We supply robot grippers to packing and handling lines, and want our own bellows vacuum suction cup, made under contract. It picks up smooth, airtight trays and panels that arrive at uneven heights and angles.

1. Volume: 20,000 cups a year.
2. Load: hold 25 N hanging straight below at a vacuum of 0.6 bar. That is 1.25 kg with a safety factor of two.
3. Uneven goods: take up 20 mm of height difference after sealing contact, and settle on slopes of 10° either way before the lift.
4. Gentle contact: press on the goods with no more than 5 N when pushed in by 20 mm.
5. Release: let go and return to full length once air is let in, with no supply besides the vacuum line.
6. Room: no more than 55 mm across, free or pressed, and no more than 65 mm from the gripper's port face to the free lip.
7. Mass: no more than 45 g, since one arm carries many cups.
8. Connection: screw into our existing G1/4 ports (ISO 228), which have 10 mm of thread and a smooth face 21 mm across. The cup brings its own seal, and an open-ended spanner tightens it.
9. Dirt: keep grains of 1 mm and larger out of the vacuum line.
10. Surroundings: -20 to 90 °C, light oil mist and ozone from electrical equipment.
11. Service: when the part that touches the goods wears out, it is replaced without scrapping the threaded connection.

The designer's answer:

**What the lift asks for**

1. **Load cases.** A 48 mm lip covers 1,810 mm², so 0.06 MPa presses it on with 109 N, four times the 25 N asked. The lip's area therefore isn't the limit. The hard cases are a fold caving in while a heavy or stuck piece holds it open, and the rubber slipping off its fitting.

**Fitting 20 mm of give into 65 mm**

2. **Four folds.** Each fold is 50 mm across, at a pitch of 10 mm. A closed fold is two 1 mm flanks and a 1.4 mm ring thick, so each pitch gives 6.6 mm. The shoulder gives about 5.5 mm more as the vacuum pushes it up. Four folds give 5.5 + 3 × 6.6 = 25.3 mm at the lowest fold. At this pitch three folds give only 18.7 mm, and five put the lip 69 mm below the port face. Four put the lip 59 mm below the port face. I don't count the lip's own spread, because it is used up in sealing.

3. **Thin flanks and thick rims.** The flanks are 1 mm thick and slope at 27°. I estimate a spring rate of 0.13 N/mm, so 20 mm of push costs 2.6 N. Stiffness goes with the cube of the wall, so 1.5 mm flanks would need about 9 N, over the 5 N limit. The rims are 2.5 mm high, which sends the bending into flanks and roots. The rubber is its own return spring.

4. **Lifting force.** The folds act on a mean diameter of about 41 mm, or 1,320 mm². At 0.06 MPa they pull up with 79 N, against 25 N of load and about 3 N of spring.

**Keeping open folds round**

5. **A ring in each crest.** I estimate that bare folds held open cave in near 0.1 bar, which is worth only 13 N. Flanks stiff enough to stand six times that would break the contact limit, so a separate ring carries the hoop load: 0.06 MPa × 10 mm × 20.7 mm = 12 N. Its section is 5 × 1.4 mm, in PA6-GF30. I estimate that it buckles at 0.95 bar at 90 °C. At 1 mm thick it would have (1/1.4)³ = 36 % of that, or 0.35 bar, which is too little. Its 46.4 mm outside stretches a 45.8 mm crest, and so centres itself.

**Holding rubber on metal without bonding**

6. **A snap-in spigot.** Bonding the rubber to the metal would scrap the fitting with every worn cup. Instead, the rubber neck snaps over a spigot. Its 10.3 mm bore grips an 11 mm waist; I estimate 0.17 MPa of contact pressure, against 0.06 MPa of vacuum. A 14 mm bead catches below the neck.

7. **The bead's flat back.** With light goods, the vacuum turns the shoulder up and opens the neck's lower edge, to 12.3 mm by my estimate. The bead's back is flat out to 13.2 mm, so 0.45 mm still overlaps all round. The bead's tip is 10 mm across and enters the bore freely, and a cone at 30° to the axis opens the rubber.

8. **A neck ring.** A PA6 hoop lies in a shallow groove outside the neck and backs its 7.4 mm wall. Its bore is 25 mm at mid-height and 26 mm at both faces, so it rides over the 27 mm collar either way up.

**The port and the air way**

9. **An aluminium fitting.** In 6061-T6 it weighs about 12 g. Brass is 3.1 times as dense, and would take the whole cup past 60 g. The weakest section in the load path is the waist round its 8 mm bore: 25 N / 44.8 mm² = 0.6 MPa. The 9 mm stud suits the 10 mm port, and the 20.5 mm face sits within the 21 mm seat. Two flats take a 22 mm spanner.

10. **A captive face seal.** An 11.3 × 2.2 mm NBR O-ring lies in a recess 1.7 mm deep. It stands 0.5 mm proud, and the port face squeezes it by just over a fifth. The 13 mm thread crests keep it from falling off.

11. **A filter in the stud.** A disc of stainless wire cloth with 0.6 mm openings lies on a step, and a pressed-in 303 stainless rim clamps it. About half the disc is open, so some 13 mm² of the rim's 5.7 mm bore passes air.

12. **Chloroprene for the bellows.** At about 50 Shore A it stands both ozone and light oil. Natural rubber swells in oil, and plain nitrile cracks in ozone. The nitrile O-ring is shut in its recess.

There are no motors, cables or hoses on the cup. The gripper brings the vacuum to its port.

**Making 20,000 a year**

- Bellows: injection moulded between two side halves round a one-piece core. The 32 mm roots must stretch by 43 % to pass the core's 45.8 mm crests, so the moulding is blown off warm. The lip's underside lies wholly on the core, away from the parting lines.
- Fitting: turned from bar in two set-ups, flats milled, tumbled and anodised black.
- Filter rim: turned from bar, tumbled and passivated.
- Neck ring: injection moulded, with 0.5° of draft outside.
- Stiffening rings: injection moulded, 80,000 a year. They part in the middle plane, so the rounded edges release both ways.
- Bought: the O-ring and the wire cloth disc.

**Assembly and service**

1. Drop the cloth disc into the stud and press in the rim, flush with the end.
2. Roll the O-ring over the thread into its recess.
3. Pinch the bellows to a slot and pass the four stiffening rings in on edge, deepest first. A ring's girth on edge is 96 mm and a root's is 100 mm, so the rubber needn't stretch.
4. Stand the bellows on a 30 mm tube that backs the neck. Wet the collar and push on the neck ring, with about 30 N.
5. Wet the spigot and press it in until the flange meets the collar, with about 55 N. The bead then has 0.5 mm of overtravel, so the neck can snap shut behind it.
6. Test for leaks, straight closing and full return.

For service, pull or cut off the worn rubber and press the same fitting into a new bellows with its rings in place.

**Check against the brief**

- 20,000 a year: not shown. Fitting 80,000 rings by hand is slow: each second per ring costs 22 hours a year. It has to be timed, and a fitting tool designed if it takes too long.
- 25 N at 0.6 bar: to be tested. I estimate at least 59 N to pull the neck off, even when soft and oily. A stuck piece pulls with up to 79 N, so the bead or the neck's squeeze must grow.
- 20 mm of height: to be tested. The three pitches give 19.8 mm, and the shoulder's 5.5 mm is an estimate. If it falls short, the pitch must grow, within 6 mm of spare length.
- 10° slope: to be tested. After 20 mm of travel 5.3 mm is left, and the slope takes 25 × tan 10° = 4.4 mm. The tilt disappears as the folds close fully, so goods are pulled level.
- 5 N contact: to be tested. I estimate 2.6 N, but the folds alone close at 19.8 mm, and the force climbs unless the shoulder gives the rest. Its stiffness has to be calculated, and the rubber's at -20 °C, which may be 1.9 times as high at most.
- Release and return: to be tested. The shoulder passes through flat, so whether it springs back must be worked out.
- Width: met, 50 mm as moulded and about 51 mm with the rings in or the lip spread. Flanks pressed flat make it about 52.4 mm, of 55 mm allowed.
- Length: met, 59 mm against 65 mm.
- 45 g: met, 39 to 42 g: 12 g of fitting, 22 to 25 g of rubber and 5 g of other parts.
- Port thread, face and spanner: met. Seal: to be tested, since the O-ring meets the port face at about 13.8 mm, close to the 13.2 mm thread, and a wide chamfer at the port's mouth would narrow its contact. Its size must be asked of the buyer.
- 1 mm grains: met, 0.6 mm openings.
- -20 to 90 °C, oil and ozone: to be tested.
- Worn rubber replaced, fitting kept: met.

Three weak spots remain. Long folds resist side loads poorly, so lifts should be straight. Fully lifted goods stop only about 4 mm from the spigot's tip, so domed goods may touch metal. If the vacuum fails the load drops, unless the gripper traps the vacuum. The instructions packed with the cups, still to be written, must therefore allow lifting only where the gripper's line has a non-return valve between the pump and the point where air is let in, and where guarding keeps people out of the load's path, since a torn lip drops it all the same. Both belong to the gripper and its cell, so they aren't part of the cup, and the buyer has yet to confirm them.

design.py (build123d, millimetres) builds the pieces and their assembly, and ends with product, the parts list, where each made piece names the folder of its shop programs. Its other words: bodies: what moves as one, the first standing still; joins: how the copies of a body hold; joints: a tree, each at 0 in the pose drawn; after: joints that move first; holds_by: the pair that keeps a setting, or hand, or load; order: each copy with the way it comes from, and how far; show: about six seconds of the product at work; stands: false if it is held, hung or bolted down; mounted: what a wall, door or bench holds; flexes: a piece that bends as the hinge; part_of: the larger machine; carries: the load of its use; yearly: how many are made in a year; spec: the ratings, loads, sizes and flows of such a product; turn: leaves its place by turning; tools: tool points with their payload; tolerances: datums, sizes and fits that matter, by piece.

FILE: design.py
"""Long-bellows vacuum suction cup, 50 mm, on a G1/4 male fitting with a mesh filter."""

from math import hypot, radians, sin, tan

from build123d import *


# Bellows: the lip lies on z = 0
BELLOWS_H = 53
FOLDS = 4
FOLD_D = 50
FOLD_PITCH = 10
RIM_H = 2.5
LOW_RIM_Z = 9.5  # underside of the lowest rim
LAND_W = 1.7  # between rim and flank
LAND_RISE = 0.1
LAND_BLEND = 1.5
FLANK_ANGLE = 27
VALLEY_R = 0.7
SHOULDER_ANGLE = 25
SHOULDER_BLEND = 6  # into the flat seat of the neck ring
WALL = 1  # of the flanks
SHOULDER_WALL = 3  # at the neck; it thins toward the rim
CEILING_D = 37
TOP_SEAT_W = 1  # where the top stiffening ring lies under the shoulder
LIP_D = 48
LIP_EDGE = 0.6
LIP_R = 0.2
LIP_LAND = 0.3  # the band that seals first
NECK_D = 27
COLLAR_H = 3.8
COLLAR_LEAD = 0.5  # a cone on the collar's upper edge starts the neck ring
COLLAR_LEAD_ANGLE = 30
NECK_SQUEEZE = 0.7  # the neck's bore is so much smaller than the spigot's waist
GROOVE_SQUEEZE = 0.1  # the floor of its groove is so much larger than the neck ring's bore
NECK_R = 0.5  # corners in the neck
NECK_LEAD = 0.5

# Neck ring: a hoop whose crowned bore rides over the collar, either way up
NECK_RING_H = 3.7
NECK_RING_BORE = 25  # at the crown
NECK_RING_MOUTH = 26  # at both faces
NECK_RING_EDGE = 0.2
NECK_RING_DRAFT = 0.5

STIFFENER_D = 46.4  # it stretches its crest by 0.6, and so centres itself in the vee
STIFFENER_W = 5  # with this height it stays flat at the full vacuum and 90 C
STIFFENER_H = 1.4

# Fitting: the mounting face lies on z = 0
THREAD_D = 13.157  # ISO 228 G1/4 A
THREAD_CREST = 13  # class A allows 0.25 under the major diameter
THREAD_MINOR = 11.445
THREAD_PITCH = 1.337
THREAD_ANGLE = 55
THREAD_ROOT = THREAD_PITCH / 6
THREAD_START = 1  # height at which the groove starts, inside the relief
STUD_L = 9
STUD_TIP_D = 10.8
RELIEF_D = 11.2
RELIEF_L = 1.8
FLANGE_D = 28
FLANGE_H = 6
FLANGE_EDGE = 0.2
FACE_D = 20.5
BEVEL_H = 2
FLATS = 22  # for a 22 mm spanner
FLATS_TURN = -35
RECESS_D = 17.6
RECESS_DEPTH = 0.9  # a shelf that the squeezed seal spreads over
SEAL_SEAT_D = 11.6  # the foot of the relief, which the seal hugs
CRADLE_D = 16.2  # the deep part of the recess
CRADLE_DEPTH = 1.7
CRADLE_R = 1.2
STEP_D = 13  # pilots the collar
STEP_L = 3
WAIST_D = 11
BEAD_D = 14  # its flat back reaches past the neck's lower edge, which opens as the vacuum turns the shoulder up
BEAD_L = 4.7
BEAD_ANGLE = 30
BEAD_TIP_D = 10
BEAD_R = 0.4
BEAD_PLAY = 0.5  # the bead is so far through the neck when the flange meets the collar
AIR_BORE = 6
SPIGOT_BORE = 8
SPIGOT_BORE_L = 19
DRILL_POINT = 140
MOUTH = 0.3  # lead-in at both ends of the air way

# Filter: a rim pressed into the stud clamps a disc of wire cloth on a step
FILTER_D = 7
FILTER_BORE = 5.7
FILTER_H = 3
FILTER_PRESS = 0.05
FILTER_LEAD = 0.4
FILTER_LEAD_ANGLE = 15
MESH_D = 6.8
MESH_GAP = 0.6
MESH_WIRE = 0.25
MESH_H = 2 * MESH_WIRE

# Port seal: an O-ring of an ISO 6149 size, captive behind the thread's crests; the holder squeezes it by a fifth
SEAL_BORE = 11.3
SEAL_CORD = 2.2

# Motion: a fold closes until two flanks and a ring lie on one another
FOLD_STROKE = FOLD_PITCH - 2 * WALL - STIFFENER_H
SHOULDER_STROKE = 5.5  # the closed folds push the shoulder's cone through flat and up round the neck ring
FOLD_TRAVEL = [round(SHOULDER_STROKE + k * FOLD_STROKE, 1) for k in range(FOLDS)]  # of each crest, from the top down
FOLD_SHARE = [0.12, 0.43, 0.8, 1]
TILT = 15
FOLD_TILT = [round(TILT * share, 1) for share in FOLD_SHARE]
VACUUM = 0.6  # bar below the outside air
HOLD = 25  # newtons at that vacuum

# Places that follow from the sizes
FOLD_Z = [LOW_RIM_Z + RIM_H / 2 + k * FOLD_PITCH for k in reversed(range(FOLDS))]  # from the top down
NECK_RING_Z = BELLOWS_H - COLLAR_H - NECK_RING_H
CEILING_Z = NECK_RING_Z - SHOULDER_WALL
FACE_Z = BELLOWS_H + FLANGE_H
TILT_Z = [(NECK_RING_Z + z) / 2 for z in FOLD_Z]  # an even bend turns each crest about the point halfway up to the neck
WAIST_L = BELLOWS_H - CEILING_Z - STEP_L + BEAD_PLAY
SPIGOT_L = STEP_L + WAIST_L + BEAD_L
STEP_CONE = (STEP_D - WAIST_D) / 2
BEAD_CONE = (BEAD_D - BEAD_TIP_D) / 2 / tan(radians(BEAD_ANGLE))
SEAT_DEPTH = FILTER_H + MESH_H
FLANK_SLOPE = tan(radians(FLANK_ANGLE))
LAND_X, LAND_Z = FOLD_D / 2 - LAND_W, RIM_H / 2 + LAND_RISE
SHOULDER_X = LAND_X - (NECK_RING_Z - FOLD_Z[0] - LAND_Z) / tan(radians(SHOULDER_ANGLE))
VALLEY_X = LAND_X - (FOLD_PITCH / 2 - LAND_Z) / FLANK_SLOPE  # where two flanks would meet outside
ROOT_X = VALLEY_X - WALL / sin(radians(FLANK_ANGLE))  # and inside
CREST_X = ROOT_X + FOLD_PITCH / 2 / FLANK_SLOPE
CREST_SEAT_D = 2 * CREST_X - STIFFENER_H / sin(radians(FLANK_ANGLE)) + STIFFENER_H


def corners(section, points):
    """The vertices of a half section that lie at these (radius, height) points."""
    return [min(section.vertices(), key=lambda v: hypot(v.X - x, v.Y - z)) for x, z in points]


def make_bellows():
    valleys = [(VALLEY_X, z - FOLD_PITCH / 2) for z in FOLD_Z]
    lip = [(LIP_D / 2, LIP_EDGE), (LIP_D / 2, 0)]
    shoulder = (SHOULDER_X, NECK_RING_Z)
    lands = [(LAND_X, z + side * LAND_Z) for z in FOLD_Z for side in (1, -1)]
    folds = []
    for z, valley in zip(FOLD_Z, valleys):
        folds += [(LAND_X, z + LAND_Z), (FOLD_D / 2, z + RIM_H / 2), (FOLD_D / 2, z - RIM_H / 2), (LAND_X, z - LAND_Z), valley]

    top_seat_z = FOLD_Z[0] + STIFFENER_H / 2
    ceiling = [(0, CEILING_Z), (CEILING_D / 2, CEILING_Z), (CREST_SEAT_D / 2 - TOP_SEAT_W, top_seat_z)]
    crests = [(CREST_X + STIFFENER_H / 2 / FLANK_SLOPE, top_seat_z), *[(CREST_X, z) for z in FOLD_Z[1:]]]
    roots = [(ROOT_X, z) for _, z in valleys]

    collar = [(NECK_D / 2 - COLLAR_LEAD, BELLOWS_H), (NECK_D / 2, BELLOWS_H - COLLAR_LEAD / tan(radians(COLLAR_LEAD_ANGLE)))]
    groove_ends = [((NECK_RING_MOUTH + GROOVE_SQUEEZE) / 2, z) for z in (NECK_RING_Z, NECK_RING_Z + NECK_RING_H)]
    groove_floor = ((NECK_RING_BORE + GROOVE_SQUEEZE) / 2, NECK_RING_Z + NECK_RING_H / 2)
    step, waist, step_z = STEP_D / 2, (WAIST_D - NECK_SQUEEZE) / 2, BELLOWS_H - STEP_L
    throat = (waist, step_z - (step - waist))

    with BuildPart() as bellows:
        # Collar, shoulder, four folds and the lip
        with BuildSketch(Plane.XZ) as skin:
            Polygon((0, 0), (0, BELLOWS_H), *collar, (NECK_D / 2, NECK_RING_Z), shoulder, *folds, *lip, align=None)
            fillet(corners(skin, collar), NECK_R)
            fillet(corners(skin, [shoulder]), SHOULDER_BLEND)
            fillet(corners(skin, lands), LAND_BLEND)
            fillet(corners(skin, valleys), VALLEY_R)
            fillet(corners(skin, lip), LIP_R)
        revolve(axis=Axis.Z)
        # The vacuum room, with a seat for a stiffening ring in each crest
        with BuildSketch(Plane.XZ) as room:
            Polygon((0, 0), *ceiling, *[p for pair in zip(crests, roots) for p in pair], (LIP_D / 2 - LIP_LAND, 0), align=None)
            fillet(corners(room, roots), VALLEY_R + WALL)
            fillet(corners(room, crests), STIFFENER_H / 2)
        revolve(axis=Axis.Z, mode=Mode.SUBTRACT)
        # Shallow groove for the neck ring
        with BuildSketch(Plane.XZ) as groove:
            with BuildLine():
                ThreePointArc(groove_ends[0], groove_floor, groove_ends[1])
                Polyline(groove_ends[1], *[(NECK_D, z) for _, z in reversed(groove_ends)], groove_ends[0])
            make_face()
            fillet(corners(groove, groove_ends), NECK_RING_EDGE)
        revolve(axis=Axis.Z, mode=Mode.SUBTRACT)
        # Stepped bore that seals on the spigot's waist; the bead catches under the ceiling
        with BuildSketch(Plane.XZ) as bore:
            Polygon((0, CEILING_Z), (0, BELLOWS_H), (step + NECK_LEAD, BELLOWS_H), (step, BELLOWS_H - NECK_LEAD), (step, step_z), throat, (waist, CEILING_Z), align=None)
            fillet(corners(bore, [throat]), NECK_R)
        revolve(axis=Axis.Z, mode=Mode.SUBTRACT)
    return bellows.part


def make_neck_ring():
    lean = NECK_RING_H * tan(radians(NECK_RING_DRAFT))
    inner = [(NECK_RING_MOUTH / 2, NECK_RING_H), (NECK_RING_MOUTH / 2, 0)]
    outer = [(NECK_D / 2, 0), (NECK_D / 2 - lean, NECK_RING_H)]
    with BuildPart() as ring:
        with BuildSketch(Plane.XZ) as section:
            with BuildLine():
                ThreePointArc(inner[0], (NECK_RING_BORE / 2, NECK_RING_H / 2), inner[1])
                Polyline(inner[1], *outer, inner[0])
            make_face()
            fillet(corners(section, inner + outer), NECK_RING_EDGE)
        revolve(axis=Axis.Z)
    return ring.part


def make_stiffening_ring():
    with BuildPart() as ring:
        with BuildSketch(Plane.XZ):
            with Locations(((STIFFENER_D - STIFFENER_W) / 2, 0)):
                SlotOverall(STIFFENER_W, STIFFENER_H)
        revolve(axis=Axis.Z)
    return ring.part


def thread_groove():
    """One right-hand turn of the G1/4 groove."""
    root_x, past = THREAD_MINOR / 2, (THREAD_D - THREAD_MINOR) / 2 + 0.1
    width = THREAD_ROOT + 2 * past * tan(radians(THREAD_ANGLE / 2))
    with BuildPart() as groove:
        with BuildLine():
            Helix(THREAD_PITCH, THREAD_PITCH, root_x)
        with BuildSketch(Plane.XZ):
            Polygon((root_x, -THREAD_ROOT / 2), (root_x + past, -width / 2), (root_x + past, width / 2), (root_x, THREAD_ROOT / 2), align=None)
        sweep(is_frenet=True)
    return groove.part


def make_fitting():
    step_z = -FLANGE_H - STEP_L
    bead_z, tip_z = step_z - WAIST_L, -FLANGE_H - SPIGOT_L
    stud = [(STUD_TIP_D / 2, STUD_L), (THREAD_CREST / 2, STUD_L - (THREAD_CREST - STUD_TIP_D) / 2),
            (THREAD_CREST / 2, RELIEF_L + (THREAD_CREST - RELIEF_D) / 2), (RELIEF_D / 2, RELIEF_L), (RELIEF_D / 2, 0)]
    flange = [(FACE_D / 2, 0), (FLANGE_D / 2, -BEVEL_H), (FLANGE_D / 2, -FLANGE_H)]
    spigot = [(STEP_D / 2, -FLANGE_H), (STEP_D / 2, step_z), (WAIST_D / 2, step_z - STEP_CONE), (WAIST_D / 2, bead_z)]
    bead = [(BEAD_D / 2, bead_z), (BEAD_D / 2, tip_z + BEAD_CONE), (BEAD_TIP_D / 2, tip_z)]
    cradle = (SEAL_SEAT_D / 2, -CRADLE_DEPTH)
    point = SPIGOT_BORE / 2 / tan(radians(DRILL_POINT / 2))
    groove = thread_groove()
    with BuildPart() as fitting:
        # Stud, flange and spigot
        with BuildSketch(Plane.XZ) as section:
            Polygon((0, STUD_L), *stud, *flange, *spigot, *bead, (0, tip_z), align=None)
            chamfer(corners(section, flange[-1:]), FLANGE_EDGE)
            fillet(corners(section, bead[:1]), BEAD_R)
        revolve(axis=Axis.Z)
        # The coarse G1/4 thread, which stands free on the stud
        with Locations(*[(0, 0, THREAD_START + k * THREAD_PITCH) for k in range(round(STUD_L / THREAD_PITCH))]):
            add(groove, mode=Mode.SUBTRACT)
        # Air way, with the filter's seat at the top and a wider bore in the spigot
        with Locations((0, 0, STUD_L)):
            CounterBoreHole(AIR_BORE / 2, FILTER_D / 2, SEAT_DEPTH)
        with BuildSketch(Plane.XZ):
            Polygon((0, tip_z), (SPIGOT_BORE / 2, tip_z), (SPIGOT_BORE / 2, tip_z + SPIGOT_BORE_L), (0, tip_z + SPIGOT_BORE_L + point), align=None)
        revolve(axis=Axis.Z, mode=Mode.SUBTRACT)
        ends = fitting.edges().filter_by(GeomType.CIRCLE).group_by(Axis.Z)
        chamfer([end.sort_by(SortBy.RADIUS)[0] for end in (ends[0], ends[-1])], MOUTH)
        # Recess for the port seal, open to the thread's relief
        with BuildSketch(Plane.XZ) as recess:
            Polygon((SEAL_SEAT_D / 2, 0), cradle, (CRADLE_D / 2, -CRADLE_DEPTH), (CRADLE_D / 2, -RECESS_DEPTH), (RECESS_D / 2, -RECESS_DEPTH), (RECESS_D / 2, 0), align=None)
            fillet(corners(recess, [cradle]), CRADLE_R)
        revolve(axis=Axis.Z, mode=Mode.SUBTRACT)
        # Two spanner flats
        with BuildSketch():
            with GridLocations(0, FLATS + FLANGE_D, 1, 2):
                Rectangle(FLANGE_D, FLANGE_D)
        extrude(amount=-FLANGE_H, mode=Mode.SUBTRACT)
    return fitting.part


def make_filter_rim():
    outer, lead = (FILTER_D + FILTER_PRESS) / 2, FILTER_LEAD * tan(radians(FILTER_LEAD_ANGLE))
    with BuildPart() as rim:
        with BuildSketch(Plane.XZ):  # a lead-in at both ends, so that it goes in either way up
            Polygon((FILTER_BORE / 2, 0), (outer - lead, 0), (outer, FILTER_LEAD), (outer, FILTER_H - FILTER_LEAD), (outer - lead, FILTER_H), (FILTER_BORE / 2, FILTER_H), align=None)
        revolve(axis=Axis.Z)
    return rim.part


def make_filter_mesh():
    pitch = MESH_GAP + MESH_WIRE
    count = int(AIR_BORE / pitch)
    openings = [p for p in GridLocations(pitch, pitch, count, count).local_locations if p.position.length < FILTER_BORE / 2]
    with BuildPart() as mesh:
        with BuildSketch():
            Circle(MESH_D / 2)
            with Locations(*openings):
                Rectangle(MESH_GAP, MESH_GAP, mode=Mode.SUBTRACT)
        extrude(amount=MESH_H)
    return mesh.part


def make_port_seal():
    with BuildPart() as seal:
        Torus((SEAL_BORE + SEAL_CORD) / 2, SEAL_CORD / 2)
    return seal.part


if __name__ == "__main__":
    stiffening_ring = make_stiffening_ring()
    assembly = Compound(children=[
        Location((0, 0, FACE_Z), (0, 0, FLATS_TURN)) * make_fitting(),  # Fitting-1
        Location((0, 0, FACE_Z + STUD_L - SEAT_DEPTH)) * make_filter_mesh(),  # Filter mesh-1
        Location((0, 0, FACE_Z + STUD_L - FILTER_H)) * make_filter_rim(),  # Filter rim-1
        Location((0, 0, FACE_Z - CRADLE_DEPTH + SEAL_CORD / 2)) * make_port_seal(),  # Port seal-1
        Location((0, 0, 0)) * make_bellows(),  # Suction cup bellows-1
        Location((0, 0, NECK_RING_Z)) * make_neck_ring(),  # Neck ring-1
        *[Location((0, 0, z)) * stiffening_ring for z in FOLD_Z],  # Stiffening ring
    ])

BELLOWS = "Suction cup bellows-1"
RINGS = [f"Stiffening ring-{k + 1}" for k in range(FOLDS)]
CRESTS = [f"fold {k + 1}" for k in range(FOLDS)]
FLEXES = [*[f"{crest} flex" for crest in CRESTS[:-1]], "stroke"]  # the lowest fold carries the lip


def pose(rise, tilt):
    moves = {}
    for joint, share, swing in zip(FLEXES, FOLD_SHARE, FOLD_TILT):
        moves[f"{joint}.slide"] = round(rise * share, 1)
        moves[f"{joint}.turn"] = round(swing * tilt / TILT, 1)
    return moves


product = {
    "name": "Long-bellows vacuum suction cup 50 mm, G1/4 male",
    "yearly": 20000,
    "pieces": {
        "Fitting": {"folder": "fitting", "material": "aluminium 6061-T6", "finish": "black anodised",
                    "threads": [{"male": True, "d": THREAD_D, "pitch": THREAD_PITCH, "from": [0, 0, STUD_L], "to": [0, 0, RELIEF_L]}]},
        "Filter mesh": {"bought": "woven wire cloth disc 6.8 mm, 30 mesh", "material": "stainless steel 304", "finish": "stainless steel", "grams": 0.04},
        "Filter rim": {"folder": "filter_rim", "material": "stainless steel 303", "finish": "stainless steel"},
        "Port seal": {"bought": f"ORING {SEAL_BORE}x{SEAL_CORD}", "material": "rubber NBR", "finish": "black rubber"},
        "Suction cup bellows": {"folder": "bellows", "material": "rubber CR", "finish": "black rubber"},  # 50 Shore A
        "Neck ring": {"folder": "neck_ring", "material": "PA6", "finish": "#d6dc28 plastic"},
        "Stiffening ring": {"folder": "stiffening_ring", "material": "PA6-GF30", "finish": "black plastic"},
    },
    "bodies": {"fitting": ["Fitting-1"], **{crest: [ring] for crest, ring in zip(CRESTS, RINGS)}},
    "joins": [
        ["Filter rim-1", "Fitting-1", "press"],
        ["Port seal-1", "Fitting-1", "snap"],
        [BELLOWS, "Fitting-1", "snap"],
        ["Neck ring-1", BELLOWS, "snap"],
        *[[ring, BELLOWS, "snap"] for ring in RINGS],
    ],
    # No axis is driven: the work and the host's vacuum move the folds, and the rubber springs back.
    # Each slide ends softly, where the flanks lie on one another
    "joints": [
        {"name": joint, "type": "turn-slide", "on": "fitting", "moves": crest, "at": [0, 0, pivot], "axis": [0, 0, 1], "about": [0, 1, 0],
         "range": {"slide": [0, travel], "turn": [-swing, swing]}, "flexes": BELLOWS, "holds_by": "load",
         "after": {f"{above}.slide": shut for above, shut in zip(FLEXES[:k], FOLD_TRAVEL)}}
        for k, (joint, crest, travel, swing, pivot) in enumerate(zip(FLEXES, CRESTS, FOLD_TRAVEL, FOLD_TILT, TILT_Z))
    ],
    "order": [
        {"group": "fitting", "steps": [
            {"put": ["Fitting-1"]},
            {"put": ["Filter mesh-1"], "from": [0, 0, 1], "travel": 10},
            {"put": ["Filter rim-1"], "from": [0, 0, 1], "travel": 10},
            {"put": ["Port seal-1"], "from": [0, 0, 1], "travel": 15},
        ]},
        {"put": [BELLOWS]},
        # Deepest first, each ring slides on edge through the roots, which are pinched to a slot and needn't stretch; it is hooked into its crest and swung flat.
        *[{"put": [ring], "turn": {"at": [STIFFENER_D / 2, 0, z], "axis": [0, -1, 0], "angle": 90},
           "path": [[-STIFFENER_D / 2, 0, 0], [0, 0, -z - 5]]} for ring, z in zip(RINGS, FOLD_Z)],
        # The cup now stands on a 30 mm tube that passes the roots and backs the ceiling; wetted, the neck ring goes on with about 30 N and the spigot in with about 55 N.
        {"put": ["Neck ring-1"], "from": [0, 0, 1], "travel": 12},
        {"put": ["@fitting"], "from": [0, 0, 1], "travel": 20},
    ],
    "show": [
        {"move": pose(6, TILT), "seconds": 1},  # the lip settles on a slope
        {"move": pose(6, -TILT), "seconds": 1.2},  # and on the opposite one
        {"move": pose(3, 0), "seconds": 0.6},  # it seals on level work
        {"move": pose(18, 0), "seconds": 1.2},  # the vacuum closes the folds and lifts
        {"move": pose(18, 0), "seconds": 0.8},
        {"move": pose(0, 0), "seconds": 1.2},  # vented, the rubber springs back
    ],
    "tools": [{"on": BELLOWS, "at": [0, 0, 0], "payload_kg": HOLD / 10 / 2}],  # safety factor 2
    "carries": [{"on": [BELLOWS], "newtons": HOLD}],
    "stands": False,
    "mounted": ["Fitting-1"],
    "part_of": "vacuum gripper of a robot",
    "tolerances": {"Fitting": {"general": "ISO 2768-mK", "datums": [[(FACE_D + RECESS_D) / 4, 0, 0], [WAIST_D / 2, 0, -FLANGE_H - STEP_L - WAIST_L / 2]],
                               "features": [{"at": [0, 0, STUD_L - FILTER_H / 2], "size": "H7"},
                                            {"at": [SEAL_SEAT_D / 2 + CRADLE_R + 0.1, 0, -CRADLE_DEPTH], "place": 0.05, "ra": 0.8}]},
                   "Filter rim": {"general": "ISO 2768-fH", "features": [{"at": [(FILTER_D + FILTER_PRESS) / 2, 0, FILTER_H / 2], "size": "js7"}]}},
    "spec": {
        "size": [FOLD_D, FOLD_D, FACE_Z + STUD_L],
        "grams": 36,
        "mates": [["Fitting-1", "G1/4"]],
        "celsius": [-20, 90],
        "flows": [{"of": "air", "bar": -VACUUM, "in": [0, 0, 1], "out": [0, 0, FACE_Z + STUD_L - 1]}],
    },
}
